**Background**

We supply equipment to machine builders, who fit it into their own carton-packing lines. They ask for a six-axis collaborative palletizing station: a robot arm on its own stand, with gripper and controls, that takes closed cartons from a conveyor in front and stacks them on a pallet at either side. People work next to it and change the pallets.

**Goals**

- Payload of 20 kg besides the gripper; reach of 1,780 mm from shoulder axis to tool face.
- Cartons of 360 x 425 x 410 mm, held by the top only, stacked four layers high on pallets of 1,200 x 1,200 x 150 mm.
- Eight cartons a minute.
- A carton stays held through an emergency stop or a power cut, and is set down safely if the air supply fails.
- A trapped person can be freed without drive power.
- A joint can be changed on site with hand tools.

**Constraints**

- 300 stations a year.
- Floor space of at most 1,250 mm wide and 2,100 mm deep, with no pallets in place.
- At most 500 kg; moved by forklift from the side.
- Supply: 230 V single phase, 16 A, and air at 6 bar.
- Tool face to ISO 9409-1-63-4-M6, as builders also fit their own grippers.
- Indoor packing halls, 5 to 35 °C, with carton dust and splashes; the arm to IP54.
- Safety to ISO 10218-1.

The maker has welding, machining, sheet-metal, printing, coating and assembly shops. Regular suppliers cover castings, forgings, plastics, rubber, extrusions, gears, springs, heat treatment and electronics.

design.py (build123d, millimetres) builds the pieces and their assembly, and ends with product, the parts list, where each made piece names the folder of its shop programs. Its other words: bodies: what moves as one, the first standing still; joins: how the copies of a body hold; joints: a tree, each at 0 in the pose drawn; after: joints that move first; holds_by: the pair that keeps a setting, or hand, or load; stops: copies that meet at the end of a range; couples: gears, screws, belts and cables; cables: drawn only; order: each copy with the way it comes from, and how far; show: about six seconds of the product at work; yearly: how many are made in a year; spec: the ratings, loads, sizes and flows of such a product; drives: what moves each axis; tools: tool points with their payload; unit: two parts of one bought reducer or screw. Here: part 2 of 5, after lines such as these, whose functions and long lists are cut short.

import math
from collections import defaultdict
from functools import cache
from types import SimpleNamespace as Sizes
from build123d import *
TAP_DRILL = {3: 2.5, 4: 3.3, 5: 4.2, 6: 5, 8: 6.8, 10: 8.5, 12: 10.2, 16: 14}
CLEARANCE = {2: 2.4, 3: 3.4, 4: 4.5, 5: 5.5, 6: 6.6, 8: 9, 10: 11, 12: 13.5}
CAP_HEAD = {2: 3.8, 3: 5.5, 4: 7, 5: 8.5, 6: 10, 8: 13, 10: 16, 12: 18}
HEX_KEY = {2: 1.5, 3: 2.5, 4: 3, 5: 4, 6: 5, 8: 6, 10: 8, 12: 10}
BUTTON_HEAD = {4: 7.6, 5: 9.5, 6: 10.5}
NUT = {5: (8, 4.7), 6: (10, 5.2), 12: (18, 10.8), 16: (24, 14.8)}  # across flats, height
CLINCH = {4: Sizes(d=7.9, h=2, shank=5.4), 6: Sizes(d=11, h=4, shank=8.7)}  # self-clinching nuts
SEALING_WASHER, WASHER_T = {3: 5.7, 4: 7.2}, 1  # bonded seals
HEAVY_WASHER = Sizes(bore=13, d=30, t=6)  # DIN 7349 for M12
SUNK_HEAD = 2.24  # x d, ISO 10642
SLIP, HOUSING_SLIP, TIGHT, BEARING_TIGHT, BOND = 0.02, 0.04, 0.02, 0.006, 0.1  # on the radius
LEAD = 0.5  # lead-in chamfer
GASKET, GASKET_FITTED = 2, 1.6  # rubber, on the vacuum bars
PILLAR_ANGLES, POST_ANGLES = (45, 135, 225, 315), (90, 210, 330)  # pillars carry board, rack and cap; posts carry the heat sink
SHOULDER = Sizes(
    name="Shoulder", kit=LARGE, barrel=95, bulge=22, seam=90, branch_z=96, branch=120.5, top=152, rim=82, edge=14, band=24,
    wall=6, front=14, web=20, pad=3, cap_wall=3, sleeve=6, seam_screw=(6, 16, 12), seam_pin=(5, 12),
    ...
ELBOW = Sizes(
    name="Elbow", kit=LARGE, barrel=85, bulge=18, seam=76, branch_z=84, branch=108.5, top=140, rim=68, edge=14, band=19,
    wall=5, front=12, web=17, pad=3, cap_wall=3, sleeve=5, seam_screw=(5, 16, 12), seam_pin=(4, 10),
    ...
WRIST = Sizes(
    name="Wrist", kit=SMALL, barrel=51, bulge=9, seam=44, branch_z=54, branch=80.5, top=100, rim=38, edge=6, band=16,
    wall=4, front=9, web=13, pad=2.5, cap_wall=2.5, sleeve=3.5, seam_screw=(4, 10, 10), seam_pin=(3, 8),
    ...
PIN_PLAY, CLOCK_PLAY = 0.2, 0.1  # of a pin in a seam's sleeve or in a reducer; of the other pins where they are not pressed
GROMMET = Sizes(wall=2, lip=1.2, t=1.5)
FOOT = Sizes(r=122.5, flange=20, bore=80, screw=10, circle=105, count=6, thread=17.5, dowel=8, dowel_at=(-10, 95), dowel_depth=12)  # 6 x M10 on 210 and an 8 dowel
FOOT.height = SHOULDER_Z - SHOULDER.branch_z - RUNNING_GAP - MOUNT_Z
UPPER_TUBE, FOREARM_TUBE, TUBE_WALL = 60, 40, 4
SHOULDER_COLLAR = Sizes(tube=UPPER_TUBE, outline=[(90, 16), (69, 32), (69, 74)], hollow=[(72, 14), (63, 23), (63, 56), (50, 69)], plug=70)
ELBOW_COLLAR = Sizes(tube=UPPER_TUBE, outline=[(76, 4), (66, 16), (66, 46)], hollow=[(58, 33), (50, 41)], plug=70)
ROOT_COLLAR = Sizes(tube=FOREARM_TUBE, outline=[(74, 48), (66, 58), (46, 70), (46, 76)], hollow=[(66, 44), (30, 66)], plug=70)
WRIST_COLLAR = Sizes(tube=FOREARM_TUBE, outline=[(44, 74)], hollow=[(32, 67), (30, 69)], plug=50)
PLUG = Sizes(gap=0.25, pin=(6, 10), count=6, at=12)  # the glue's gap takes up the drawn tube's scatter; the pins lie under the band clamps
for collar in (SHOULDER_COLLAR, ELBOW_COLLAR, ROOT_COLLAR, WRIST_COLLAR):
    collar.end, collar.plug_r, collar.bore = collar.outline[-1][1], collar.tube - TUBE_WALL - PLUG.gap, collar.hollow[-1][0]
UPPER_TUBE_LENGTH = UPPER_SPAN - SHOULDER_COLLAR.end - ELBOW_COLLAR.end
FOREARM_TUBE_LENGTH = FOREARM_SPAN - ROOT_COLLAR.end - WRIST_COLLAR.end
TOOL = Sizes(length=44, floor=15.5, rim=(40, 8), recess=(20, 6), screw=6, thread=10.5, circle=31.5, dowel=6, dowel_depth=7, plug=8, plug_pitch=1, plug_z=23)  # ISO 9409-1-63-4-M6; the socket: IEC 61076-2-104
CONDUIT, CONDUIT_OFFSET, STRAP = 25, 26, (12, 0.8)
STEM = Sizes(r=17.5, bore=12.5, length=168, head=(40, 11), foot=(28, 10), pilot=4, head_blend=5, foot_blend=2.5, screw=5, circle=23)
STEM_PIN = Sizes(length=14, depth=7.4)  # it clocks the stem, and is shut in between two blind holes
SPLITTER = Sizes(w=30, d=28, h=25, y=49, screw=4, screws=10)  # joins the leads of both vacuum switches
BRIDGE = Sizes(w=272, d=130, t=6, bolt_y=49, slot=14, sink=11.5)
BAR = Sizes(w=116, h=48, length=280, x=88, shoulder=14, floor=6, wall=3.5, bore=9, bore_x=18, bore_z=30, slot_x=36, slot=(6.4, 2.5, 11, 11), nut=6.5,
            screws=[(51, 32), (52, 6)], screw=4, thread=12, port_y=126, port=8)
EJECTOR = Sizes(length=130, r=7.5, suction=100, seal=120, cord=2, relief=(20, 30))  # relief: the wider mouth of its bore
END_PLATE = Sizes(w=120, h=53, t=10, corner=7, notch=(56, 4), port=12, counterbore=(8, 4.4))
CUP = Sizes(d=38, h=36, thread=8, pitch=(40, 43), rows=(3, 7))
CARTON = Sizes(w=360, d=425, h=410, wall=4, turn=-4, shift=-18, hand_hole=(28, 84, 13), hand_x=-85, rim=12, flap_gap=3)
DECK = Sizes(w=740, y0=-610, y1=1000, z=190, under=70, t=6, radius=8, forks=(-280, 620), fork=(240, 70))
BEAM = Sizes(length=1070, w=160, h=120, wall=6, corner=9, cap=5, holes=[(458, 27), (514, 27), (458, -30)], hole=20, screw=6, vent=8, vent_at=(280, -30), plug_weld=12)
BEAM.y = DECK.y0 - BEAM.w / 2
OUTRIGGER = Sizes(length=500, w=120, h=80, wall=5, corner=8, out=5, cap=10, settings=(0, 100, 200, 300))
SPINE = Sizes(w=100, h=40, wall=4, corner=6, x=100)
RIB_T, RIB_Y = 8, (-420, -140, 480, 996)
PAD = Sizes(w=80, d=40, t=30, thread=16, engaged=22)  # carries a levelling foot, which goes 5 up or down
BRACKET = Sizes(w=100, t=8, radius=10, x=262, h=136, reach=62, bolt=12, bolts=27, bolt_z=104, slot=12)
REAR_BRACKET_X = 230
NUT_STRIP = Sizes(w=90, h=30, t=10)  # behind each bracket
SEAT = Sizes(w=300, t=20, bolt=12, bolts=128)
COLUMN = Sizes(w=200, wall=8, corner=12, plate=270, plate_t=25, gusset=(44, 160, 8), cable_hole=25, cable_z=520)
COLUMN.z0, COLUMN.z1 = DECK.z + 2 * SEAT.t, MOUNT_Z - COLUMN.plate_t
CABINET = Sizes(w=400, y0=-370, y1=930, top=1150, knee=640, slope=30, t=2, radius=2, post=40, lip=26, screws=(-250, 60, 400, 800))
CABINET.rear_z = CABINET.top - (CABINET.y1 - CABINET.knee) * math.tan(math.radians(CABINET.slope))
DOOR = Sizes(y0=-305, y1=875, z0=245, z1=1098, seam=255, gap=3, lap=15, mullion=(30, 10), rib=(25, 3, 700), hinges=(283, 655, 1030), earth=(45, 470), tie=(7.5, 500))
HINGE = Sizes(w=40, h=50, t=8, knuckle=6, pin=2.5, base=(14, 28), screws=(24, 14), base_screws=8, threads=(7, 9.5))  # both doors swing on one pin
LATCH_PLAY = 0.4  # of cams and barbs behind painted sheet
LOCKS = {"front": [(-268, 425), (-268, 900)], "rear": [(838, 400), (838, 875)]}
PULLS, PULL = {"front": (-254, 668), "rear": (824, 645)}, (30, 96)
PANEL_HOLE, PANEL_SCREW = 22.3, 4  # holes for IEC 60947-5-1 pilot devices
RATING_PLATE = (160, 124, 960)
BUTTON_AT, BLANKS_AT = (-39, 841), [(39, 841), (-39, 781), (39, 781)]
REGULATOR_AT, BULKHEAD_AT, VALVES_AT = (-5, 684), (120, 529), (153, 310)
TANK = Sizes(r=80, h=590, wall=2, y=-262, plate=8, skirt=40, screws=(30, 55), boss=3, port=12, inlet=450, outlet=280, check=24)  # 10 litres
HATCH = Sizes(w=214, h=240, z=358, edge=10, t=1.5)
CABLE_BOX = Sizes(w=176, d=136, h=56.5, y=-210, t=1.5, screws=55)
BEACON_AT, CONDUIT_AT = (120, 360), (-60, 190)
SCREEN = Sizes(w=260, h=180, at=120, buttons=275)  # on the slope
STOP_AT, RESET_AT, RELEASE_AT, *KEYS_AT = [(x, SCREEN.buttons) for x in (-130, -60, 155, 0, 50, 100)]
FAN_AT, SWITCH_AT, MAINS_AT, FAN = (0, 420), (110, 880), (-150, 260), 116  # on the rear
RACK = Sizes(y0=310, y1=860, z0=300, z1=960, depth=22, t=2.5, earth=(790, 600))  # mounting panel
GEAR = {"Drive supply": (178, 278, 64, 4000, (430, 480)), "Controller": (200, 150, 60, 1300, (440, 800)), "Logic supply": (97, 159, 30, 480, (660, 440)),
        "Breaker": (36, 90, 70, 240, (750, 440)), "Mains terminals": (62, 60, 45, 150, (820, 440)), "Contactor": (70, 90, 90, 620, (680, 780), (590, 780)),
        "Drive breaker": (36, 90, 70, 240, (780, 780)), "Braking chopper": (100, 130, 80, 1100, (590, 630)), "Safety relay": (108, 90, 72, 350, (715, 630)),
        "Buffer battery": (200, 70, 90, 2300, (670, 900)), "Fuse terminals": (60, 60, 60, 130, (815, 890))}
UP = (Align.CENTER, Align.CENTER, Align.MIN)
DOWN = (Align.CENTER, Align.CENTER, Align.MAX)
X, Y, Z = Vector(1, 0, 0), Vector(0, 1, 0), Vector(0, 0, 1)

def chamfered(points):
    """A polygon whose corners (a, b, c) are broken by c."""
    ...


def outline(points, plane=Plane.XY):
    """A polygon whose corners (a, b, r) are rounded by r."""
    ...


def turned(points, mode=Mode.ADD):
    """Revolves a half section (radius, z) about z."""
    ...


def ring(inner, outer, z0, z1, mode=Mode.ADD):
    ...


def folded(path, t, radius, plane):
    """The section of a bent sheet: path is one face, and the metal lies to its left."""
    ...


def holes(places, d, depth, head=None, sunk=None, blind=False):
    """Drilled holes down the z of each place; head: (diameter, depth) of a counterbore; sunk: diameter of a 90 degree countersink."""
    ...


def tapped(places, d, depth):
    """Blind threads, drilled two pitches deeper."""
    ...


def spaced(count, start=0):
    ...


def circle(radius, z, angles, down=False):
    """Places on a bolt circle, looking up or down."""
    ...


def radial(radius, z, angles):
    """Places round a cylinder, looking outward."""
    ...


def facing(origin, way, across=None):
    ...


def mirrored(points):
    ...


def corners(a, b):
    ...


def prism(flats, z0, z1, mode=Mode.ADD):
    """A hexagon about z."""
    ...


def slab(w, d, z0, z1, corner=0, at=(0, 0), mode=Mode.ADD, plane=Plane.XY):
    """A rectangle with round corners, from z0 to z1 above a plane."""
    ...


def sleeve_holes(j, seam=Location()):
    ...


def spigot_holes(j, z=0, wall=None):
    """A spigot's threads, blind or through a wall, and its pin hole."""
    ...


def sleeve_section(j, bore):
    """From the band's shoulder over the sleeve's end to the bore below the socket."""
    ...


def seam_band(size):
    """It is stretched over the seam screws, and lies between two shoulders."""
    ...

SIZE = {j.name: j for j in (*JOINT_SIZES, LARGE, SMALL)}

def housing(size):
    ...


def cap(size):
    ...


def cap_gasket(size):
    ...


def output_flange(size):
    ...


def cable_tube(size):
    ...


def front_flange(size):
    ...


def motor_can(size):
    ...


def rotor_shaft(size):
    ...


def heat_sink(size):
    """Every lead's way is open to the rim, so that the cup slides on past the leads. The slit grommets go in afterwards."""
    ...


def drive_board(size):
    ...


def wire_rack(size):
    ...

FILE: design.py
@cache
def sealing_washer(d):
    with BuildPart() as washer:
        ring(d / 2, SEALING_WASHER[d] / 2, 0, WASHER_T)
    return washer.part


@cache
def grommet(hole, wall):
    """It lines a hole of that radius, in a wall that lies below z = 0."""
    g = GROMMET
    with BuildPart() as rubber:
        turned([(hole - g.wall, g.t, 0.6), (hole + 2 * g.lip, g.t, 0.6), (hole + 2 * g.lip, 0), (hole, 0), (hole, -wall), (hole + g.lip / 2, -wall), (hole - g.lip / 2, -wall - g.t), (hole - g.wall, -wall - g.t, 0.6)])
    return rubber.part


def wire_guard(size):
    t, bore = SIZE[size].rack[:2]
    return grommet(bore, t)


# ================================================================ foot, tubes, collars, tool flange
def foot_section():
    j = SHOULDER
    return [(FOOT.bore, -FOOT.height), (FOOT.r, -FOOT.height, LEAD), (FOOT.r, FOOT.flange - FOOT.height, 3), (j.seam, FOOT.flange - FOOT.height, 3), (j.seam, -j.band), *sleeve_section(j, FOOT.bore)]


def foot_screws(z):
    return circle(FOOT.circle, z, spaced(FOOT.count))


FOOT_DOWEL = Pos(*FOOT.dowel_at, -FOOT.height) * Rot(180, 0, 0)


def make_foot():
    with BuildPart() as foot:
        turned(foot_section())
        holes(foot_screws(FOOT.flange - FOOT.height), CLEARANCE[FOOT.screw], FOOT.flange)
        holes([FOOT_DOWEL], FOOT.dowel, FOOT.dowel_depth, blind=True)
        sleeve_holes(SHOULDER)
    return foot.part


def spigot_wall(j):
    return j.seam_screw[1] - j.sleeve + 0.5


def plug_section(collar):
    """From the outline's end over the shoulder that the tube butts on, round the plug, and back through the hollow."""
    tip = collar.end + collar.plug
    return [(*collar.outline[-1], 1.5), (collar.plug_r, collar.end), (collar.plug_r, tip, 1), (collar.bore, tip), *collar.hollow[::-1]]


def plug_pins(radius, z):
    return radial(radius, z, spaced(PLUG.count))


def plug_holes(collar, way=1):
    holes(plug_pins(collar.plug_r, way * (collar.end + PLUG.at)), PLUG.pin[0] - TIGHT, collar.plug_r - collar.bore + 1)


def collar_section(j, collar):
    """A spigot below the seam, and a plug above it that is bonded and pinned in the tube."""
    spigot = j.socket - HOUSING_SLIP
    return [(j.socket - spigot_wall(j), LEAD - j.spigot), (spigot, LEAD - j.spigot, 1), (spigot, 0), (j.seam, 0, LEAD), *collar.outline[:-1], *plug_section(collar)]


def spigot_collar(j, collar):
    with BuildPart() as body:
        turned(collar_section(j, collar))
        spigot_holes(j, wall=spigot_wall(j))
        plug_holes(collar)
    return body.part


def make_shoulder_collar():
    return spigot_collar(SHOULDER, SHOULDER_COLLAR)


def make_elbow_collar():
    return spigot_collar(ELBOW, ELBOW_COLLAR)


def make_wrist_collar():
    return spigot_collar(WRIST, WRIST_COLLAR)


def root_collar_section():
    j, c = ELBOW, ROOT_COLLAR
    return [(j.seam, -j.band - 2), *[(r, -z, *lead) for r, z, *lead in c.outline[:-1] + plug_section(c)], *sleeve_section(j, j.branch_bore)[::-1], (j.seam, -j.band)][::-1]


def make_root_collar():
    with BuildPart() as body:
        turned(root_collar_section())
        sleeve_holes(ELBOW)
        plug_holes(ROOT_COLLAR, -1)
    return body.part


def tube_pins(radius, length):
    """Both rings of holes are drilled in one jig: they set the link's two axes to each other."""
    return plug_pins(radius, PLUG.at) + plug_pins(radius, length - PLUG.at)


def link_tube(radius, length):
    with BuildPart() as tube:
        ring(radius - TUBE_WALL, radius, 0, length)
        holes(tube_pins(radius, length), PLUG.pin[0] + CLOCK_PLAY, TUBE_WALL + 1)
    return tube.part


def make_upper_tube():
    return link_tube(UPPER_TUBE, UPPER_TUBE_LENGTH)


def make_forearm_tube():
    return link_tube(FOREARM_TUBE, FOREARM_TUBE_LENGTH)


def tool_flange_section():
    j, (recess, deep), (rim, step), end = WRIST, TOOL.recess, TOOL.rim, -TOOL.length
    return [(0, end + deep), (recess, end + deep), (recess, end, LEAD), (rim, end, 1), (rim, end + step), (j.seam, end + step, 1), (j.seam, -j.band), *sleeve_section(j, j.branch_bore), (j.branch_bore, end + TOOL.floor), (0, end + TOOL.floor)]


def tool_screws(z, down=True):
    return circle(TOOL.circle, z, PILLAR_ANGLES, down)


TOOL_DOWEL, TOOL_SOCKET = circle(TOOL.circle, -TOOL.length, [0], True)[0], radial(WRIST.seam, -TOOL.plug_z, [90])[0]


def make_tool_flange():
    with BuildPart() as flange:
        turned(tool_flange_section())
        tapped(tool_screws(-TOOL.length), TOOL.screw, TOOL.thread)
        holes([TOOL_DOWEL], TOOL.dowel, TOOL.dowel_depth, blind=True)
        holes([TOOL_SOCKET], TOOL.plug, WRIST.seam - WRIST.branch_bore + 1)
        sleeve_holes(WRIST)
    return flange.part


def make_tool_socket():
    with BuildPart() as socket:
        turned([(1.8, -8), (4, -8), (4, 0), (5.5, 0), (5.5, 3), (4, 3), (4, 11), (1.8, 11)])
    return socket.part


@cache
def band_clamp(tube, worm):
    """The strap runs through a slot in the conduit holder's foot."""
    width, t = STRAP
    with BuildPart() as strap:
        for grow, mode in ((t, Mode.ADD), (0, Mode.SUBTRACT)):
            ring(0, tube + grow, -width / 2, width / 2, mode)
            slab(2 * (8 + grow), 30 + 2 * grow, -width / 2, width / 2, 2, (tube - 4, 0), mode)
        slab(9, 20, -width / 2, width / 2, 3, (tube + 4.7, 0), plane=Plane.XY.rotated((0, 0, worm)))
    return strap.part


@cache
def conduit_holder(tube):
    centre = tube + CONDUIT_OFFSET
    with BuildPart() as holder:
        with BuildSketch(Plane.XY.offset(-10)):
            with Locations((centre, 0)):
                Circle(CONDUIT / 2 + 6)
            with Locations((tube + 4, 0)):
                Rectangle(18, 30)
            with Locations((centre + CONDUIT / 2 + 10, 0)):
                RectangleRounded(16, 18, 3)
            with Locations((centre, 0)):
                Circle(CONDUIT / 2 + 0.5, mode=Mode.SUBTRACT)
            Circle(tube, mode=Mode.SUBTRACT)
        extrude(amount=20)
        add(band_clamp(tube, 180), mode=Mode.SUBTRACT)
    return holder.part


# ================================================================ the made pieces of each joint size
def make_shoulder_housing():
    return housing("Shoulder")


def make_shoulder_cap():
    return cap("Shoulder")


def make_shoulder_cap_gasket():
    return cap_gasket("Shoulder")


def make_shoulder_seam_band():
    return seam_band("Shoulder")


def make_shoulder_output_flange():
    return output_flange("Shoulder")


def make_shoulder_cable_tube():
    return cable_tube("Shoulder")


def make_shoulder_front_flange():
    return front_flange("Shoulder")


def make_shoulder_motor_can():
    return motor_can("Shoulder")


def make_shoulder_rotor_shaft():
    return rotor_shaft("Shoulder")


def make_shoulder_heat_sink():
    return heat_sink("Shoulder")


def make_elbow_housing():
    return housing("Elbow")


def make_elbow_cap():
    return cap("Elbow")


def make_elbow_cap_gasket():
    return cap_gasket("Elbow")


def make_elbow_seam_band():
    return seam_band("Elbow")


def make_elbow_output_flange():
    return output_flange("Elbow")


def make_elbow_cable_tube():
    return cable_tube("Elbow")


def make_elbow_front_flange():
    return front_flange("Elbow")


def make_elbow_motor_can():
    return motor_can("Elbow")


def make_elbow_rotor_shaft():
    return rotor_shaft("Elbow")


def make_elbow_heat_sink():
    return heat_sink("Elbow")


def make_wrist_housing():
    return housing("Wrist")


def make_wrist_cap():
    return cap("Wrist")


def make_wrist_cap_gasket():
    return cap_gasket("Wrist")


def make_wrist_seam_band():
    return seam_band("Wrist")


def make_wrist_output_flange():
    return output_flange("Wrist")


def make_wrist_cable_tube():
    return cable_tube("Wrist")


def make_wrist_front_flange():
    return front_flange("Wrist")


def make_wrist_motor_can():
    return motor_can("Wrist")


def make_wrist_rotor_shaft():
    return rotor_shaft("Wrist")


def make_wrist_heat_sink():
    return heat_sink("Wrist")


def make_large_drive_board():
    return drive_board("Large")


def make_large_wire_rack():
    return wire_rack("Large")


def make_small_drive_board():
    return drive_board("Small")


def make_small_wire_rack():
    return wire_rack("Small")


# ================================================================ gripper
def stem_section():
    """Before its waist is cut."""
    (head, t), foot, pilot, end = STEM.head, STEM.foot[0], TOOL.recess[0] - SLIP, -STEM.length
    return [(STEM.bore, end, 1), (foot, end, LEAD), (foot, -t), (head, -t, 1), (head, 0, LEAD), (pilot, 0), (pilot, STEM.pilot, LEAD), (STEM.bore, STEM.pilot, LEAD)]


WAIST = (STEM.foot[1] - STEM.length, -STEM.head[1])


def stem_screws(z, down=False):
    return circle(STEM.circle, z, PILLAR_ANGLES, down)


def make_stem():
    """Turned in one piece with both flanges. A swing of 4 m/s2 bends it with 40 N m: 21 MPa in the upper blend, of the 95 that the metal bears for good."""
    (low, high), far = WAIST, STEM.foot[0] + 1
    with BuildPart() as stem:
        turned(stem_section())
        revolve(outline([(STEM.r, low, STEM.foot_blend), (far, low), (far, high), (STEM.r, high, STEM.head_blend)], Plane.XZ), Axis.Z, mode=Mode.SUBTRACT)
        holes(tool_screws(0, False), CLEARANCE[TOOL.screw], STEM.head[1])
        holes(circle(TOOL.circle, 0, [0]), TOOL.dowel + CLOCK_PLAY, STEM_PIN.depth, blind=True)
        holes(stem_screws(-STEM.length, True), STEM.screw, STEM.foot[1])
    return stem.part


def splitter_screws(z):
    return [Pos(side * SPLITTER.screws, SPLITTER.y, z) for side in (1, -1)]


def make_splitter():
    s = SPLITTER
    with BuildPart() as box:
        slab(s.w, s.d, 0, s.h, 4, (0, s.y))
        chamfer(box.edges().group_by(Axis.Z)[-1], 1)
        with Locations((0, s.y, s.h)):
            Cylinder(4, 8, align=UP)
        with Locations(*[facing((side * s.w / 5, s.y + s.d / 2, s.h / 2), Y) for side in (1, -1)]):
            Cylinder(4, 8, align=UP)
        holes(splitter_screws(s.h), CLEARANCE[s.screw], s.h)
    return box.part


def bridge_bolts(side):
    """The bolts over the bars' outer (1) or inner (-1) slots."""
    return corners(BAR.x + side * BAR.slot_x, BRIDGE.bolt_y)


def make_bridge():
    with BuildPart() as plate:
        with BuildSketch():
            RectangleRounded(BRIDGE.w, BRIDGE.d, 5)
            for x, y in bridge_bolts(1) + bridge_bolts(-1):  # each bar slides inward
                with Locations((x - math.copysign(BRIDGE.slot, x), y)):
                    SlotCenterToCenter(2 * BRIDGE.slot, CLEARANCE[6], mode=Mode.SUBTRACT)
        extrude(amount=BRIDGE.t)
        holes(stem_screws(0, True), CLEARANCE[STEM.screw], BRIDGE.t, sunk=BRIDGE.sink)  # flush, as the bars pass under them
        holes(splitter_screws(BRIDGE.t), SPLITTER.screw, BRIDGE.t)
    return plate.part


def bar_outline():
    half = BAR.w / 2
    return outline([(-half, 0, 1), (half, 0, 1), (half, BAR.h, BAR.shoulder), (-half, BAR.h, BAR.shoulder)])


@cache
def bar_section():
    """A vacuum chamber with two bores and two T-slots."""
    mouth, lip, wide, deep = BAR.slot
    with BuildSketch() as chamber:
        half, top = BAR.w / 2 - BAR.wall, BAR.h - BAR.wall
        add(outline([(-half, BAR.floor), (half, BAR.floor), (half, top, BAR.shoulder - BAR.wall), (-half, top, BAR.shoulder - BAR.wall)]))
        with Locations(*mirrored([(BAR.bore_x, BAR.bore_z)])):
            Circle(BAR.bore + 3, mode=Mode.SUBTRACT)
        with Locations(*mirrored([(BAR.bore_x, BAR.h - 8)])):
            Rectangle(16, 16, mode=Mode.SUBTRACT)
        with Locations(*mirrored([((BAR.bore_x + BAR.w / 2) / 2, BAR.h - (deep + 3) / 2)])):
            Rectangle(BAR.w / 2 - BAR.bore_x, deep + 3, mode=Mode.SUBTRACT)
        with Locations(*mirrored([(x + 2, z + 1) for x, z in BAR.screws])):
            RectangleRounded(13, 13, 3, mode=Mode.SUBTRACT)
    with BuildSketch() as section:
        add(bar_outline())
        add(chamber.faces().sort_by(SortBy.AREA)[-1], mode=Mode.SUBTRACT)
        with Locations(*mirrored([(BAR.bore_x, BAR.bore_z)])):
            Circle(BAR.bore, mode=Mode.SUBTRACT)
        with Locations(*mirrored([(BAR.slot_x, BAR.h)])):
            Rectangle(mouth, 2 * deep, mode=Mode.SUBTRACT)
        with Locations(*mirrored([(BAR.slot_x, BAR.h - (lip + deep) / 2)])):
            Rectangle(wide, deep - lip, mode=Mode.SUBTRACT)
        with Locations(*mirrored([(BAR.w / 2, 11.5)])):  # side flutes
            RectangleRounded(4, 4, 0.8, mode=Mode.SUBTRACT)
    return section.sketch


def cup_places():
    (nx, ny), (px, py) = CUP.rows, CUP.pitch
    return [Pos((a - (nx - 1) / 2) * px, (b - (ny - 1) / 2) * py, 0) * Rot(180, 0, 0) for a in range(nx) for b in range(ny)]


def bar_end(side, out=0):
    """The frame on a bar's front (-1) or rear (1) end, looking out."""
    return facing((0, side * (BAR.length / 2 + out), 0), Y * side, X * -side)


def end_screws(z):
    return [Pos(x, y, z) for x, y in mirrored(BAR.screws)]


def end_ports(z):
    return [Pos(x, y, z) for x, y in mirrored([(BAR.bore_x, BAR.bore_z)])]


# Left bore: air comes in at the front and blows through the ejector, out at the rear. Behind its O-ring the ejector sucks from the chamber,
# through a hole in the bore's wider mouth, which the ring passes untouched. Right bore: open to the chamber, for blow-off and the vacuum switch.
SUPPLY_PORT, BLOW_PORT, SUCTION_PORT = Pos(-BAR.bore_x, -BAR.port_y, BAR.h), Pos(BAR.bore_x, -BAR.port_y, BAR.h), Pos(-BAR.bore_x, BAR.port_y, BAR.h)
EJECTOR_MOUTH = bar_end(1) * end_ports(0)[0]


def make_vacuum_bar():
    with BuildPart() as bar:
        extrude(Plane.XZ * bar_section(), BAR.length / 2, both=True)
        holes(cup_places(), CUP.thread, BAR.floor + 0.5)
        holes([EJECTOR_MOUTH], *EJECTOR.relief, blind=True)
        holes([SUPPLY_PORT, BLOW_PORT, SUCTION_PORT], BAR.port, BAR.h - BAR.bore_z)
        holes([BLOW_PORT, SUCTION_PORT], TAP_DRILL[BAR.port], BAR.h - BAR.bore_z + BAR.bore + 4)
        tapped([bar_end(side) * p for side in (1, -1) for p in end_screws(0)], BAR.screw, BAR.thread)
    return bar.part


def end_plate_outline():
    e, top = END_PLATE, END_PLATE.h - 1
    notch, deep = e.notch[0] / 2, e.notch[1]
    right = [(e.w / 2, -1, e.corner), (e.w / 2, top, e.corner), (notch + 2 * deep, top, 6), (notch, top - deep, 6)]
    return outline(right + [(-x, y, r) for x, y, r in right[::-1]])


def make_end_plate():
    e = END_PLATE
    with BuildPart() as plate:
        extrude(end_plate_outline(), e.t, dir=Z)
        holes(end_screws(e.t), CLEARANCE[BAR.screw], e.t, head=e.counterbore)
        holes(end_ports(e.t), e.port, e.t)
    return plate.part


def make_end_gasket():
    with BuildPart() as gasket:
        extrude(bar_outline(), GASKET, dir=Z)
        holes(end_screws(GASKET), CLEARANCE[BAR.screw], GASKET)
        holes(end_ports(GASKET), 2 * BAR.bore, GASKET)
    return gasket.part


def make_suction_cup():
    r, h = CUP.d / 2, CUP.h
    with BuildPart() as cup:
        turned([(1.5, -5.5), (4, -5.5), (4, 0), (7, 0), (7, 5), (9, 6), (9, 11), (r - 1, 16), (r - 1, 18.5), (10, 23), (10, 25), (r, h - 3), (r, h),
                (r - 1.5, h), (8, 26), (8, 22), (r - 4, 17), (6, 12), (1.5, 12)])
    return cup.part


EJECTOR_GROOVE = BAR.bore - 0.8 * EJECTOR.cord


def make_ejector():
    """Multi-stage cartridge with its silencer, and a non-return flap behind its suction holes"""
    e, land = EJECTOR, BAR.bore - 0.2
    flank = [(e.r, 5), (land, 5), (land, 0.7 * e.cord), (EJECTOR_GROOVE, 0.7 * e.cord)]
    groove = [(r, e.seal - z) for r, z in flank] + [(r, e.seal + z) for r, z in flank[::-1]]
    with BuildPart() as ejector:
        turned([(4.5, -9), (6, -9), (6, 0), (e.r, 0), *groove, (e.r, e.length), (1, e.length), (1, e.suction + 6), (4.5, e.suction + 5)])
        holes(radial(e.r, e.suction, (90, 270)), 6, 5)
    return ejector.part


def make_ejector_ring():
    with BuildPart() as seal:
        Torus(EJECTOR_GROOVE + EJECTOR.cord / 2, EJECTOR.cord / 2)
    return seal.part


def make_push_fitting():
    with BuildPart() as fitting:
        turned([(0, -6), (4, -6), (4, 0), (6, 0), (6, 15), (5, 15), (5, 18), (0, 18)])
        prism(13, 0, 6)
        holes([Pos(0, 0, 18)], 5, 25, head=(8.2, 12))
    return fitting.part


def make_port_plug():
    with BuildPart() as plug:
        turned([(0, -8), (6, -8, LEAD), (6, 0), (0, 0)])
        prism(6, -5, 0, Mode.SUBTRACT)
    return plug.part


def make_vacuum_switch():
    with BuildPart() as switch:
        turned([(0, -2), (1.5, -2), (1.5, -8), (6, -8), (6, 0), (8, 0), (8, 16, 1), (4, 16), (4, 22), (0, 22)])
    return switch.part


def make_slot_nut():
    mouth, lip, wide, deep = BAR.slot
    with BuildPart() as nut:
        slab(wide - 0.6, 16, -lip - BAR.nut, -lip)
        holes([Pos(0, 0, -lip)], 6, deep)
    return nut.part


def y_connector(inlet):
    with BuildPart() as fork:
        ring(0, 8, -22, 0)
        slab(31, 16, -4, 20, 7.9)
        holes([Pos(0, 0, -22) * Rot(180, 0, 0)], inlet + 0.2, 20)
        holes([Pos(side * 7.5, 0, 20) for side in (1, -1)], 8.2, 23.5)
    return fork.part


HAND_HOLES = [facing((CARTON.hand_x, side * CARTON.d / 2, -CARTON.h / 2), Y * side, X) for side in (1, -1)]


def make_carton():
    c, (wide, tall, corner) = CARTON, CARTON.hand_hole
    with BuildPart() as carton:
        slab(c.w, c.d, -c.h, 0, 4)
        slab(c.w - 2 * c.wall, c.d - 2 * c.wall, c.wall - c.h, -c.wall, mode=Mode.SUBTRACT)
        for place in HAND_HOLES:  # each has a plastic rim
            slab(wide + 2 * c.rim, tall + 2 * c.rim, 0, c.wall / 2, corner + c.rim, plane=Plane(place))
            slab(wide, tall, -c.wall, c.wall / 2, corner, mode=Mode.SUBTRACT, plane=Plane(place))
        for side in (1, -1):  # where the outer flaps meet
            slab(c.d, c.flap_gap, -c.wall / 2, 0, mode=Mode.SUBTRACT, plane=Plane(facing((side * c.w / 2, 0, -c.h / 2), X * side, Y)))
    return carton.part


# ================================================================ base and column, drawn in the station's frame
def box_tube(w, h, wall, corner, z0, z1, plane):
    slab(w, h, z0, z1, corner, plane=plane)
    slab(w - 2 * wall, h - 2 * wall, z0, z1, corner - wall, mode=Mode.SUBTRACT, plane=plane)


def cabinet_screws(z):
    return [Pos(x, y, z) for x, y in mirrored([(CABINET.w / 2 - 16, y) for y in CABINET.screws])]


TANK_AT = Pos(0, TANK.y, DECK.z)


def tank_screws(z):
    return [Pos(x, y, z) for x, y in corners(*TANK.screws)]


def make_deck():
    d, half = DECK, DECK.w / 2
    with BuildPart() as deck:
        extrude(folded([(half, d.under), (half, d.z), (-half, d.z), (-half, d.under)], d.t, d.radius, Plane.XZ.offset(-d.y0)), d.y1 - d.y0, dir=Y)
        for y in d.forks:
            slab(d.fork[0], 2 * d.fork[1], -d.w, d.w, 10, (y, d.under), Mode.SUBTRACT, Plane.YZ)
        holes(cabinet_screws(d.z) + [TANK_AT * p for p in tank_screws(0)], CLEARANCE[6], d.t)
    return deck.part


def make_rib():
    half, top = DECK.w / 2 - DECK.t, DECK.z - DECK.t
    with BuildPart() as rib:
        extrude(outline(chamfered([(-half, DECK.under), (half, DECK.under), (half, top, 12), (-half, top, 12)]), Plane.XZ), RIB_T / 2, both=True)
        for side in (1, -1):
            slab(SPINE.w + 0.6, 2 * SPINE.h + 0.6, -RIB_T, RIB_T, 4, (side * SPINE.x, top), Mode.SUBTRACT, Plane.XZ)
        holes(bracket_bolts(REAR_BRACKET_X, -RIB_T / 2, BRACKET.bolt_z), CLEARANCE[BRACKET.bolt], RIB_T)
    return rib.part


def make_spine():
    with BuildPart() as spine:
        box_tube(SPINE.w, SPINE.h, SPINE.wall, SPINE.corner, -DECK.y1, -DECK.y0, Plane.XZ)
    return spine.part


BEAM_AXIS = Pos(0, BEAM.y, DECK.z - BEAM.h / 2)
OUTRIGGER_Z = OUTRIGGER.h / 2 + BEAM.wall - BEAM.h / 2
OUTRIGGER_END = BEAM.length / 2 + BEAM.cap + OUTRIGGER.out


def bracket_bolts(middle, y, z):
    return [facing((x, y, z), -Y, X) for x, in mirrored([(middle + side * BRACKET.bolts,) for side in (1, -1)])]


def beam_holes(spots, z):
    """Places on the top (z > 0) or the underside of the beam or of a pallet guide."""
    return [Pos(x, y, z) * Rot(180 * (z < 0), 0, 0) for x, y in spots]


BEAM_BOLTS = bracket_bolts(BRACKET.x, -BEAM.w / 2, BRACKET.bolt_z - BEAM_AXIS.position.Z)
BEAM_PLUG_WELDS = [facing((side * BRACKET.x, -BEAM.w / 2, BRACKET.bolt_z - BEAM_AXIS.position.Z), -Y, X) for side in (1, -1)]  # for the nut strips
BEAM_VENTS = beam_holes(mirrored([BEAM.vent_at]), BEAM.h / 2)
GUIDE_SCREWS = {side: [(side * x, y) for x, y in BEAM.holes] for side in (1, -1)}
GUIDE_HOLES = {side: [(x - side * out, y) for x, y in spots for out in OUTRIGGER.settings] for side, spots in GUIDE_SCREWS.items()}


def guide_slots(side):
    """The slot (x0, x1, y) under each row of key holes"""
    rows = defaultdict(list)
    for x, y in GUIDE_HOLES[side]:
        rows[y].append(x)
    return [(min(xs), max(xs), y) for y, xs in rows.items()]


def make_beam():
    b = BEAM
    with BuildPart() as beam:
        box_tube(b.w, b.h, b.wall, b.corner, -b.length / 2, b.length / 2, Plane.YZ)
        holes(beam_holes(mirrored(b.holes), b.h / 2), b.hole, b.wall + 1)
        holes(beam_holes(GUIDE_SCREWS[1] + GUIDE_SCREWS[-1], -b.h / 2), b.screw, b.wall + 1)
        holes(BEAM_BOLTS, CLEARANCE[BRACKET.bolt], b.wall + 1)
        holes(BEAM_PLUG_WELDS, b.plug_weld, b.wall + 1)
        holes(BEAM_VENTS, b.vent, b.wall + 1)
    return beam.part


def make_beam_cap():
    with BuildPart() as plate:
        slab(BEAM.w, BEAM.h, 0, BEAM.cap, BEAM.corner)
        slab(OUTRIGGER.w + 2, OUTRIGGER.h + 1, 0, BEAM.cap, 5, (0, OUTRIGGER_Z), Mode.SUBTRACT)
    return plate.part


def outrigger(side):
    """The telescoping pallet guide, pushed home. Three screws run in slots in its floor: loosened, they keep it from tipping and end its travel.
    The key reaches them from above at any of four settings."""
    o = OUTRIGGER
    with BuildPart() as guide:
        box_tube(o.w, o.h, o.wall, o.corner, *sorted((side * (OUTRIGGER_END - o.length), side * OUTRIGGER_END)), Plane.YZ)
        holes(beam_holes(GUIDE_HOLES[side], o.h / 2), BEAM.hole, o.wall + 1)
        with BuildSketch(Plane.XY.offset(-o.h / 2)):
            for x0, x1, y in guide_slots(side):
                SlotCenterPoint(((x0 + x1) / 2, y), (x1, y), CLEARANCE[BEAM.screw])
        extrude(amount=o.wall + 1, mode=Mode.SUBTRACT)
    return guide.part


def make_right_outrigger():
    return outrigger(1)


def make_left_outrigger():
    return outrigger(-1)


def make_outrigger_cap():
    """Its rear edge is flush with the beam's rear face, so that a pallet seats square on both"""
    o, lip = OUTRIGGER, (BEAM.w - OUTRIGGER.w) / 2
    with BuildPart() as plate:
        slab(o.w + lip, o.h, -o.cap / 2, o.cap / 2, o.corner, (lip / 2, 0))
    return plate.part


def make_foot_pad():
    with BuildPart() as pad:
        slab(PAD.w, PAD.d, -PAD.t, 0)
        holes([Pos()], PAD.thread, PAD.t)
    return pad.part


FOOT_STUD = DECK.under - PAD.t + PAD.engaged


def make_levelling_foot():
    with BuildPart() as foot:
        turned([(0, 0), (40, 0), (40, 6), (16, 12), (8, 12), (8, FOOT_STUD, 1), (0, FOOT_STUD)])
        prism(20, 12, 20)
    return foot.part


NUT_STRIP_THREADS = [Pos(side * BRACKET.bolts, 0, 0) for side in (1, -1)]


def make_nut_strip():
    with BuildPart() as strip:
        slab(NUT_STRIP.w, NUT_STRIP.h, -NUT_STRIP.t, 0)
        holes(NUT_STRIP_THREADS, BRACKET.bolt, NUT_STRIP.t)
    return strip.part


def make_anchor_bracket():
    """Its slots let it down on to the floor once the feet are levelled, and an M12 anchor, which belongs to the site, clamps it there. Its sole is"""
    b = BRACKET
    with BuildPart() as bracket:
        extrude(folded([(-b.reach, 0), (0, 0), (0, b.h)], b.t, b.radius, Plane.YZ), b.w / 2, both=True)
        fillet(bracket.edges().group_by(Axis.Z)[-1].filter_by(Axis.Y), 18)
        with BuildSketch(Plane.XZ):
            with Locations(*mirrored([(b.bolts, b.bolt_z)])):
                SlotCenterToCenter(b.slot, CLEARANCE[b.bolt], rotation=90)
        extrude(amount=b.t, mode=Mode.SUBTRACT)
        holes([Pos(0, 18 - b.reach, b.t)], CLEARANCE[b.bolt], b.t)
    return bracket.part


def make_heavy_washer():
    with BuildPart() as washer:
        ring(HEAVY_WASHER.bore / 2, HEAVY_WASHER.d / 2, 0, HEAVY_WASHER.t)
    return washer.part


def column_bolts(z):
    return [Pos(x, y, z) for x, y in corners(SEAT.bolts, 70) + corners(70, SEAT.bolts)]


def make_column_seat():
    with BuildPart() as seat:
        slab(SEAT.w + 20, SEAT.w + 20, 0, SEAT.t, 12)
        holes(column_bolts(SEAT.t), SEAT.bolt, SEAT.t)
    return seat.part


def make_column_foot():
    with BuildPart() as plate:
        slab(SEAT.w, SEAT.w, 0, SEAT.t, 12)
        holes(column_bolts(SEAT.t), CLEARANCE[SEAT.bolt], SEAT.t)
    return plate.part


CABLE_HOLE = facing((0, COLUMN.w / 2, COLUMN.cable_z), Y)


def make_column():
    c = COLUMN
    with BuildPart() as column:
        box_tube(c.w, c.w, c.wall, c.corner, c.z0, c.z1, Plane.XY)
        holes([CABLE_HOLE], c.cable_hole, c.wall + 1)
    return column.part


def make_gusset():
    w, h, t = COLUMN.gusset
    with BuildPart() as gusset:
        extrude(outline(chamfered([(0, 0, 10), (w, 0), (w, 14), (12, h), (0, h)]), Plane.XZ), t / 2, both=True)
    return gusset.part


def make_pedestal_plate():
    with BuildPart() as plate:
        slab(COLUMN.plate, COLUMN.plate, -COLUMN.plate_t, 0, 12)
        holes([Pos()], 80, COLUMN.plate_t)
        tapped(foot_screws(0), FOOT.screw, FOOT.thread)
        holes([Pos(*FOOT.dowel_at)], FOOT.dowel - TIGHT, FOOT.dowel_depth, blind=True)
    return plate.part


# ================================================================ cabinet, drawn in the station's frame
SIDE = CABINET.w / 2
SLOPE = math.radians(CABINET.slope)


def on_front(x, z, out=0):
    return facing((x, CABINET.y0 - out, z), -Y, X)


def on_rear(x, z, out=0):
    return facing((x, CABINET.y1 + out, z), Y, -X)


def on_top(x, y, out=0):
    return Pos(x, y, CABINET.top + out)


def on_side(y, z, out=0):
    return facing((SIDE + out, y, z), X, Y)


def on_slope(x, down, out=0):
    return Pos(x, CABINET.knee, CABINET.top) * Rot(-CABINET.slope, 0, 0) * Pos(0, down, out)


def window(place, w, h, corner=4):
    slab(w, h, -CABINET.t - 1, 1, corner, mode=Mode.SUBTRACT, plane=Plane(place))


HATCH_SCREWS = [(x, HATCH.z + z) for x, z in corners(HATCH.w / 2 - HATCH.edge, HATCH.h / 2 - HATCH.edge)]
REGULATOR_SCREWS = [(REGULATOR_AT[0] + side * 24, REGULATOR_AT[1] + 36) for side in (1, -1)]
VALVE_SCREWS = [(VALVES_AT[0], VALVES_AT[1] + side * 23.5) for side in (1, -1)]
BOX_SCREWS = [(side * CABLE_BOX.screws, CABLE_BOX.y) for side in (1, -1)]
SCREEN_SCREWS = corners(SCREEN.w / 2 - 20, SCREEN.h / 2 + 8)
FAN_SCREWS = corners(FAN / 2 + 8, FAN / 2 + 8)
FRONT_NUTS = [on_front(*at) for at in HATCH_SCREWS + REGULATOR_SCREWS]
TOP_NUTS = [on_top(*at) for at in BOX_SCREWS] + [on_rear(*FAN_AT) * Pos(*at) for at in FAN_SCREWS]


def make_front_panel():
    c = CABINET
    with BuildPart() as panel:
        path = [(-SIDE, c.y0 + c.post), (-SIDE, c.y0), (SIDE, c.y0), (SIDE, c.y0 + c.post)]
        extrude(folded(path, c.t, c.radius, Plane.XY.offset(DECK.z)), c.top - c.t - DECK.z, dir=Z)
        holes([on_front(*at) for at in (BUTTON_AT, BULKHEAD_AT, *BLANKS_AT)], PANEL_HOLE, c.t)
        holes(FRONT_NUTS, CLINCH[PANEL_SCREW].shank, c.t)
        holes([on_front(*at) for at in VALVE_SCREWS], CLEARANCE[6], c.t)
        window(on_front(0, HATCH.z), HATCH.w - 4 * HATCH.edge, HATCH.h - 4 * HATCH.edge)
    return panel.part


def make_top_panel():
    c = CABINET
    with BuildPart() as panel:
        extrude(folded([(c.y1, DECK.z), (c.y1, c.rear_z), (c.knee, c.top), (c.y0, c.top)], c.t, c.radius, Plane.YZ), SIDE, both=True)
        window(on_top(0, 0), COLUMN.plate + 4, COLUMN.plate + 4, 14)
        window(on_top(0, CABLE_BOX.y - 10), 70, 60)
        window(on_slope(0, SCREEN.at), SCREEN.w + 1, SCREEN.h + 1)
        window(on_rear(*FAN_AT), FAN + 1, FAN + 1)
        holes([on_top(*BEACON_AT), on_rear(*SWITCH_AT), on_rear(*MAINS_AT), *[on_slope(*at) for at in (STOP_AT, RESET_AT, RELEASE_AT, *KEYS_AT)]], PANEL_HOLE, c.t)
        holes([on_top(*CONDUIT_AT)], 32.5, c.t)
        holes(TOP_NUTS, CLINCH[PANEL_SCREW].shank, c.t)
        holes([on_slope(0, SCREEN.at) * Pos(*at) for at in SCREEN_SCREWS], CLEARANCE[4], c.t)
    return panel.part


def side_outline(y0, y1, z0, z1, inset, corner, x):
    """A shape in the cabinet's side whose top follows the slope, inset from it."""
    knee = CABINET.knee + (CABINET.top - z1) / math.tan(SLOPE) - inset / math.sin(SLOPE)
    top = [(y1, z1 - (y1 - knee) * math.tan(SLOPE), corner), (knee, z1, corner)] if y1 > knee else [(y1, z1, corner)]
    sharp = () if inset == CABINET.t else (corner,)
    return outline([(y0, z0, *sharp), (y1, z0, *sharp), *top, (y0, z1, *sharp)], Plane.YZ.offset(x))


def door_outline(grow, x, y0=None, y1=None):
    d = DOOR
    return side_outline(y0 or d.y0 - grow, y1 or d.y1 + grow, d.z0 - grow, d.z1 + grow, CABINET.top - d.z1 - grow, 4, x)


def side_panel():
    c = CABINET
    with BuildPart() as panel:
        extrude(folded([(SIDE - c.lip, DECK.z), (SIDE, DECK.z), (SIDE, c.top)], c.t, c.radius, Plane.XZ.offset(-c.y0)), c.y1 - c.y0, dir=Y)
        extrude(side_outline(c.y0 + c.post, c.y1 - c.t, DECK.z - 1, c.top - c.t, c.t, c.radius, 0), c.w, dir=X, mode=Mode.INTERSECT)
        holes(cabinet_screws(DECK.z + c.t), CLINCH[6].shank, c.t)
    return panel.part

def make_right_panel():
    with BuildPart() as panel:
        add(side_panel())
        extrude(door_outline(0, SIDE - 5), 10, dir=X, mode=Mode.SUBTRACT)
    return panel.part


def make_left_panel():
    with BuildPart() as panel:
        add(mirror(side_panel(), Plane.YZ, mode=Mode.PRIVATE))
        with BuildSketch(Plane.YZ.offset(-SIDE)):  # air outlet
            with Locations((120, 1000)):
                with GridLocations(70, 12, 3, 8):
                    SlotOverall(60, 4)
        extrude(amount=CABINET.t, mode=Mode.SUBTRACT)
    return panel.part


def hinge_holes(side):
    """In the front leaf (-1), the base (0) or the rear leaf (1)."""
    return [(side * HINGE.screws[0], way * (HINGE.screws[1] if side else HINGE.base_screws)) for way in (1, -1)]


def hinge_screws(side, out):
    return [on_side(DOOR.seam + y, z + dz, out) for z in DOOR.hinges for y, dz in hinge_holes(side)]


def make_door_frame():
    d, t = DOOR, CABINET.t
    x = SIDE - 2 * t
    with BuildPart() as frame:
        extrude(door_outline(d.lap + 5, x), t, dir=X)
        extrude(door_outline(-d.lap, x, y1=d.seam - d.mullion[0] / 2), t, dir=X, mode=Mode.SUBTRACT)
        extrude(door_outline(-d.lap, x, y0=d.seam + d.mullion[0] / 2), t, dir=X, mode=Mode.SUBTRACT)
        holes(hinge_screws(0, -t), CLEARANCE[5], t)
    return frame.part


MULLION_AT, MULLION_Z = (SIDE - 2 * CABINET.t - DOOR.mullion[1] / 2, DOOR.seam), (DOOR.z0 - 10, DOOR.z1 + 10)


def make_mullion():
    """A flat bar behind the frame, which carries both doors"""
    with BuildPart() as bar:
        slab(*DOOR.mullion[::-1], *MULLION_Z, at=MULLION_AT)
        holes(hinge_screws(0, -2 * CABINET.t), CLEARANCE[5], DOOR.mullion[1])
    return bar.part


def door(which, side, **limits):
    t = CABINET.t
    with BuildPart() as leaf:
        extrude(door_outline(-DOOR.gap, SIDE - t, **limits), t, dir=X)
        holes([on_side(*at) for at in LOCKS[which]], PANEL_HOLE, t)
        holes(hinge_screws(side, 0), CLEARANCE[5], t)
        window(on_side(*PULLS[which]), *PULL, 2)
        for z in DOOR.hinges:
            window(on_side(DOOR.seam, z), HINGE.base[0] + 2, HINGE.base[1] + 2, 1)
    return leaf.part


def make_front_door():
    return door("front", -1, y1=DOOR.seam - DOOR.gap / 2)


def make_rear_door():
    return door("rear", 1, y0=DOOR.seam + DOOR.gap / 2)


def make_door_rib():
    leg, wall, length = DOOR.rib
    with BuildPart() as rib:
        extrude(outline([(0, 0), (leg, 0), (leg, wall), (wall, wall), (wall, leg), (0, leg)]), length / 2, both=True)
    return rib.part


def gear_lugs(name):
    w, h = GEAR[name][:2]
    return [(0, side * (h / 2 + 7)) for side in (1, -1)] if w < 150 else corners(w / 2 - 15, h / 2 + 7)


def on_rack(y, z, out=0):
    return facing((CABINET.t - SIDE + RACK.depth + out, y, z), X, Y)


GEAR_PLACES = [(name, on_rack(*at)) for name, gear in GEAR.items() for at in gear[4:]]
RACK_NUTS = [place * Pos(*at) for name, place in GEAR_PLACES for at in gear_lugs(name)]


def make_mounting_panel():
    r, wall = RACK, CABINET.t - SIDE
    face = wall + r.depth - r.t
    with BuildPart() as panel:
        path = [(wall, r.y1 + 25), (wall, r.y1), (face, r.y1), (face, r.y0), (wall, r.y0), (wall, r.y0 - 25)]
        extrude(folded(path, r.t, r.t, Plane.XY.offset(r.z0)), r.z1 - r.z0, dir=Z)
        holes(RACK_NUTS, CLINCH[PANEL_SCREW].shank, r.t)
    return panel.part


def make_hatch():
    with BuildPart() as hatch:
        slab(HATCH.w, HATCH.h, 0, HATCH.t, 4)
        holes([Pos(x, z - HATCH.z, HATCH.t) for x, z in HATCH_SCREWS], CLEARANCE[4], HATCH.t)
    return hatch.part


def make_rating_plate():
    with BuildPart() as plate:
        slab(*RATING_PLATE[:2], 0, 1, 5)
    return plate.part


def make_cable_box():
    """It covers a spare opening for cables."""
    b = CABLE_BOX
    with BuildPart() as box:
        for across, along, plane in ((b.w, b.d, Plane.XZ), (b.d, b.w, Plane.YZ)):
            half = across / 2
            extrude(folded([(half, 0), (half, b.h), (-half, b.h), (-half, 0)], b.t, b.t, plane), along / 2 - 2 * b.t - 0.5, both=True)
        holes([Pos(x, 0, b.h) for x, _ in BOX_SCREWS], CLEARANCE[4], b.t)
    return box.part


# ---------------------------------------------------------------- the cabinet's bought fittings; z = 0 on the panel's face
def pilot_device(head, behind, bore=0, thread=11):
    """A head on a threaded neck that goes through a panel."""
    with BuildPart() as device:
        turned([(bore, -behind), (thread - 1, -behind), (thread - 1, -12), (thread, -12), (thread, 0), *head, (bore, head[-1][1])])
    return device.part


def make_push_button():
    return pilot_device([(14.5, 0), (14.5, 8, 1.5), (11, 8), (11, 14, 1.5)], 40)


def make_stop_button():
    return pilot_device([(15, 0), (15, 8), (11, 8), (11, 18), (20, 18), (20, 26), (12, 32)], 45)


def make_front_stop_button():
    return pilot_device([(14.5, 0), (14.5, 8, 1.5), (11, 8), (11, 12), (15, 12), (15, 18), (9, 22)], 45)


def make_release_switch():
    with BuildPart() as switch:
        add(pilot_device([(14.5, 0), (14.5, 14, 1.5)], 45))
        slab(2, 9, 8, 14, mode=Mode.SUBTRACT)
    return switch.part


def make_main_switch():
    with BuildPart() as switch:
        add(pilot_device([(24, 0), (24, 12, 2)], 50))
        slab(64, 64, 0, 5, 6)
        slab(12, 48, 12, 30, 4)
    return switch.part


def make_beacon():
    return pilot_device([(25, 0), (25, 22), (23, 24), (23, 36), (0.1, 36)], 20)


def make_beacon_dome():
    with BuildPart() as dome:
        ring(0, 25, 36, 66)
        fillet(dome.edges().group_by(Axis.Z)[-1], 22)
    return dome.part


def make_bulkhead():
    return pilot_device([(13, 0), (13, 5, 1), (8, 5), (8, 20, 1)], 24, 5.2)


def make_mains_gland():
    return pilot_device([(14, 0), (14, 5, 1), (12, 5), (12, 24, 3)], 14, 5.6)


def make_conduit_gland():
    return pilot_device([(20, 0), (20, 6, 1), (17, 6), (17, 28, 2)], 14, CONDUIT / 2 + 0.3, 16)


@cache
def panel_nut(thread):
    with BuildPart() as nut:
        prism(thread + 5, -5, 0)
        holes([Pos()], thread, 5)
    return nut.part


def make_blanking_plug():
    r, t = PANEL_HOLE / 2 - 0.1, CABINET.t + LATCH_PLAY
    with BuildPart() as plug:
        turned([(0, 0), (r - 1, 0), (r - 1, -t - 6), (r - 0.2, -t - 6), (r + 0.6, -t), (r, -t), (r, 0), (14, 0), (14, 1.5, 1), (0, 1.5)])
        for angle in (0, 90):
            slab(2, 30, -t - 7, 0, mode=Mode.SUBTRACT, plane=Plane.XY.rotated((0, 0, angle)))
    return plug.part


def make_door_pull():
    w, h, t = PULL[0] - 0.4, PULL[1] - 0.4, CABINET.t + LATCH_PLAY
    with BuildPart() as pull:
        slab(w + 6, h + 6, 0, 1.5, 3)
        slab(w, h, -14, 0, 2)
        for side in (1, -1):
            barb = [(side * (w / 2 - 0.5), -t), (side * (w / 2 + 0.7), -t), (side * (w / 2 - 0.5), -t - 8)]
            extrude(outline(barb, Plane.XZ), 12, both=True)
        slab(w - 3, h - 3, -12.5, 2, 1, mode=Mode.SUBTRACT)
    return pull.part


def make_lock_case():
    return pilot_device([(14, 0), (14, 5, 2)], 15, 6.05)


def make_lock_spindle():
    with BuildPart() as spindle:
        ring(0, 6, -15, 5)
        slab(8, 8, -18, -15)
        holes([Pos(0, 0, -18) * Rot(180, 0, 0)], 5, 8)
        slab(2, 9, 2, 5, mode=Mode.SUBTRACT)
    return spindle.part


def make_lock_cam():
    seat = -2 * CABINET.t - LATCH_PLAY
    with BuildPart() as cam:
        extrude(outline([(-9, -18), (21, -18), (21, seat - 3), (40, seat - 3), (40, seat), (18, seat), (18, -15.1), (-9, -15.1)], Plane.XZ), 9, both=True)
        chamfer(cam.edges().group_by(Axis.Z)[-1].filter_by(Axis.X), 1.5)  # draws the door shut
        slab(8.1, 8.1, -19, -14, mode=Mode.SUBTRACT)
    return cam.part


def make_hinge_base():
    """The middle of a twin hinge, with its pin along y."""
    h = HINGE
    with BuildPart() as base:
        slab(*h.base, -CABINET.t, h.t)
        with Locations(Pos(0, 0, h.t) * Rot(90, 0, 0)):
            Cylinder(h.knuckle, h.base[1])
            Cylinder(h.pin, h.h)
        holes([Pos(*at, -CABINET.t) * Rot(180, 0, 0) for at in hinge_holes(0)], 5, h.threads[1])
    return base.part


def hinge_leaf(side):
    """The front leaf's knuckles lie next to the base, the rear leaf's beyond them."""
    h, wide, edge = HINGE, 5.2, HINGE.base[0] / 2 + 0.5
    middle = h.base[1] / 2 + (wide + 0.2) * (1 + (side > 0)) - wide / 2
    with BuildPart() as leaf:
        slab(h.w - edge, h.h, 0, h.t, at=(side * (h.w + edge) / 2, 0))
        for y in (middle, -middle):
            slab(edge, wide, h.t - h.knuckle + 1, h.t, at=(side * edge / 2, y))
            with Locations(Pos(0, y, h.t) * Rot(90, 0, 0)):
                Cylinder(h.knuckle, wide)
                Cylinder(h.pin + 0.05, wide, mode=Mode.SUBTRACT)
        holes([Pos(*at) * Rot(180, 0, 0) for at in hinge_holes(side)], 5, h.threads[0])
    return leaf.part


GAUGE_PORT, BOWL_PORT = Pos(0, -10, 61), facing((0, -21, 40), -Y)


def make_regulator():
    with BuildPart() as body:
        slab(42, 42, 19, 61, 5)
        slab(62, 26, 0, 3, 4, (0, 34))
        slab(30, 6, 0, 30, at=(0, 24))
        with Locations(Pos(0, 21, 40) * Rot(-90, 0, 0)):
            Cylinder(16, 12, align=UP)
            Cylinder(13, 36, align=UP)
        holes([Pos(x - REGULATOR_AT[0], z - REGULATOR_AT[1], 3) for x, z in REGULATOR_SCREWS], CLEARANCE[4], 3)
        holes([facing((side * 21, 0, 40), X * side) for side in (1, -1)], 8, 22, head=(12, 10))
        holes([GAUGE_PORT], 10, 7)
        holes([BOWL_PORT], 24, 5)
    return body.part


def make_gauge():
    with BuildPart() as gauge:
        turned([(0, -6), (5, -6), (5, 0), (20, 0), (20, 14, 2), (0, 14)])
    return gauge.part


def make_filter_bowl():
    with BuildPart() as bowl:
        revolve(outline([(0, -4.5), (12, -4.5), (12, 0), (14, 0), (14, 96, 8), (4, 96), (4, 110), (0, 110)], Plane.XZ), Axis.Z)
    return bowl.part


def make_slide_valve():
    with BuildPart() as valve:
        turned([(4, -8), (6, -8), (6, 0), (8, 0), (8, 26), (13, 26, 1), (13, 54, 1), (8, 54), (8, 68), (6, 68), (6, 58), (4, 58)])
    return valve.part


def make_elbow_fitting():
    with BuildPart() as elbow:
        turned([(0, -8), (6, -8), (6, 0), (8, 0), (8, 22, 3), (0, 22)])
        with Locations(Pos(0, 0, 13) * Rot(0, 90, 0)):
            Cylinder(7.5, 20, align=UP)
        holes([Pos(0, 0, -8) * Rot(180, 0, 0)], 7, 24)
        holes([facing((20, 0, 13), X)], 10.2, 22)
    return elbow.part


def make_hose_union():
    half = [(4, 2), (5.1, 2), (5.1, 22), (7, 22), (7, 19), (9, 19, 1), (9, 6), (7.5, 4)]
    with BuildPart() as union:
        turned(half + [(r, -z, *lead) for r, z, *lead in half[::-1]])
    return union.part


TANK_INLET, TANK_OUTLET = facing((TANK.r + TANK.boss, 0, TANK.inlet), X, -Z), facing((TANK.r + TANK.boss, 0, TANK.outlet), X, -Y)
TANK_TOP = Pos(0, 0, TANK.h + TANK.boss)
TANK_PORTS = (TANK_INLET, TANK_OUTLET, TANK_TOP)


def make_air_tank():
    """It stands on a skirt, with its drain cock behind a window that faces the hatch"""
    t = TANK
    shell = lambda inset: outline([(0, t.skirt + inset), (t.r - inset, t.skirt + inset, 30 - inset), (t.r - inset, t.h - inset, 30 - inset), (0, t.h - inset)], Plane.XZ)
    with BuildPart() as tank:
        turned([(0, 0), (t.r, 0), (t.r, t.plate), (t.r - 6, t.plate), (t.r - 6, t.skirt + 20), (t.r - 9, t.skirt + 20), (t.r - 9, t.plate), (0, t.plate)])
        slab(t.r, t.r, t.plate, t.skirt, at=(0, -t.r), mode=Mode.SUBTRACT)
        revolve(shell(0), Axis.Z)
        revolve(shell(t.wall), Axis.Z, mode=Mode.SUBTRACT)
        prism(14, t.skirt - 20, t.skirt)
        with Locations(*TANK_PORTS):
            Cylinder(11, 12, align=DOWN)
        holes(TANK_PORTS, t.port, 12)
        holes(tank_screws(t.plate), 6, t.plate)
    return tank.part


def make_check_valve():
    length = TANK.check
    with BuildPart() as valve:
        prism(17, 0, length)
        ring(0, TANK.port / 2, -8, 0)
        holes([Pos(0, 0, length)], 7, length + 8, head=(TANK.port, 10))
    return valve.part


def make_pressure_switch():
    with BuildPart() as switch:
        turned([(0, -8), (TANK.port / 2, -8), (TANK.port / 2, 0), (11, 0), (11, 36, 2), (0, 36)])
        prism(24, 0, 10)
    return switch.part


def make_valve_block():
    with BuildPart() as block:
        slab(50, 80, 0, 40, 3)
        for side in (1, -1):
            slab(30, 22, 40, 75, 3, (0, side * 18))
        holes([Pos(0, z - VALVES_AT[1], 0) * Rot(180, 0, 0) for _, z in VALVE_SCREWS], 6, 11)
    return block.part


def make_screen():
    with BuildPart() as screen:
        slab(SCREEN.w + 30, SCREEN.h + 30, 0, 9, 6)
        slab(SCREEN.w, SCREEN.h, -36, 0, 4)
        slab(SCREEN.w - 16, SCREEN.h - 24, 8, 9, 2, mode=Mode.SUBTRACT)
        holes([Pos(*at) * Rot(180, 0, 0) for at in SCREEN_SCREWS], 4, 7.5)
    return screen.part


def make_filter_fan():
    with BuildPart() as fan:
        slab(FAN + 32, FAN + 32, 0, 6, 6)
        slab(FAN, FAN, -45, 0, 4)
        ring(0, FAN / 2 - 3, -45, 0, Mode.SUBTRACT)
        for row in range(-4, 5):
            slab(FAN - 12, 6, 0, 6, 2, (0, 11 * row), Mode.SUBTRACT)
        holes([Pos(*at, 6) for at in FAN_SCREWS], CLEARANCE[4], 6)
    return fan.part


@cache
def switchgear(name):
    w, h, depth = GEAR[name][:3]
    with BuildPart() as unit:
        slab(w, h + 28, 0, 3, 3)
        slab(w, h, 3, depth, 3)
        holes([Pos(*at, 3) for at in gear_lugs(name)], CLEARANCE[4], 3)
    return unit.part


def make_earth_lug():
    with BuildPart() as lug:
        ring(2.65, 5, 0, 0.8)
        slab(4, 8, 0, 0.8, at=(0, -7))
        slab(5, 8, 0, 5, 1, (0, -14))
    return lug.part


TIE_HEIGHT = 3.3


def make_tie_mount():
    """With its tie closed round a wire that runs along y."""
    with BuildPart() as mount:
        slab(13, 13, 0, 1.2, 1)
        slab(6, 4, 0, 2 * TIE_HEIGHT)
        holes([facing((0, 2, TIE_HEIGHT), Y)], 3.2, 4)
    return mount.part


def make_earth_stud():
    with BuildPart() as stud:
        turned([(0, 0), (3.25, 0), (3.25, 0.8), (2.5, 0.8), (2.5, 10, LEAD), (0, 10)])
    return stud.part


# ================================================================ standard parts
@cache
def screw(standard, d, length):
    r, key = d / 2, HEX_KEY[d]
    tip = [(0, -length), (r, -length, min(0.12 * d, 0.6))]
    with BuildPart() as part:
        if standard == "ISO4762":
            turned([*tip, (r, 0), (CAP_HEAD[d] / 2, 0), (CAP_HEAD[d] / 2, d, 0.08 * d), (0, d)])
            prism(key, 0.45 * d, d, Mode.SUBTRACT)
        elif standard == "ISO10642":
            turned([*tip, (r, r - SUNK_HEAD * r), (SUNK_HEAD * r, 0), (0, 0)])
            prism(HEX_KEY[d - 1], -0.44 * d, 0, Mode.SUBTRACT)
        elif standard == "ISO7380":
            head = BUTTON_HEAD[d] / 2
            turned([*tip, (r, 0), (head, 0), (head, 0.1 * d), (0.8 * head, 0.35 * d), (0.45 * head, 0.55 * d), (0, 0.55 * d)])
            prism(HEX_KEY[d - 1], 0.15 * d, d, Mode.SUBTRACT)
        elif standard == "ISO4017":
            turned([*tip, (r, 0), (0, 0)])
            prism(NUT[d][0], 0, 0.625 * d)
        else:
            turned([*tip, (r, 0), (0, 0)])
            prism(r, -0.5 * d, 0, Mode.SUBTRACT)
    return part.part


@cache
def nut(d):
    with BuildPart() as part:
        prism(NUT[d][0], 0, NUT[d][1])
        holes([Pos(0, 0, NUT[d][1])], d, NUT[d][1])
    return part.part
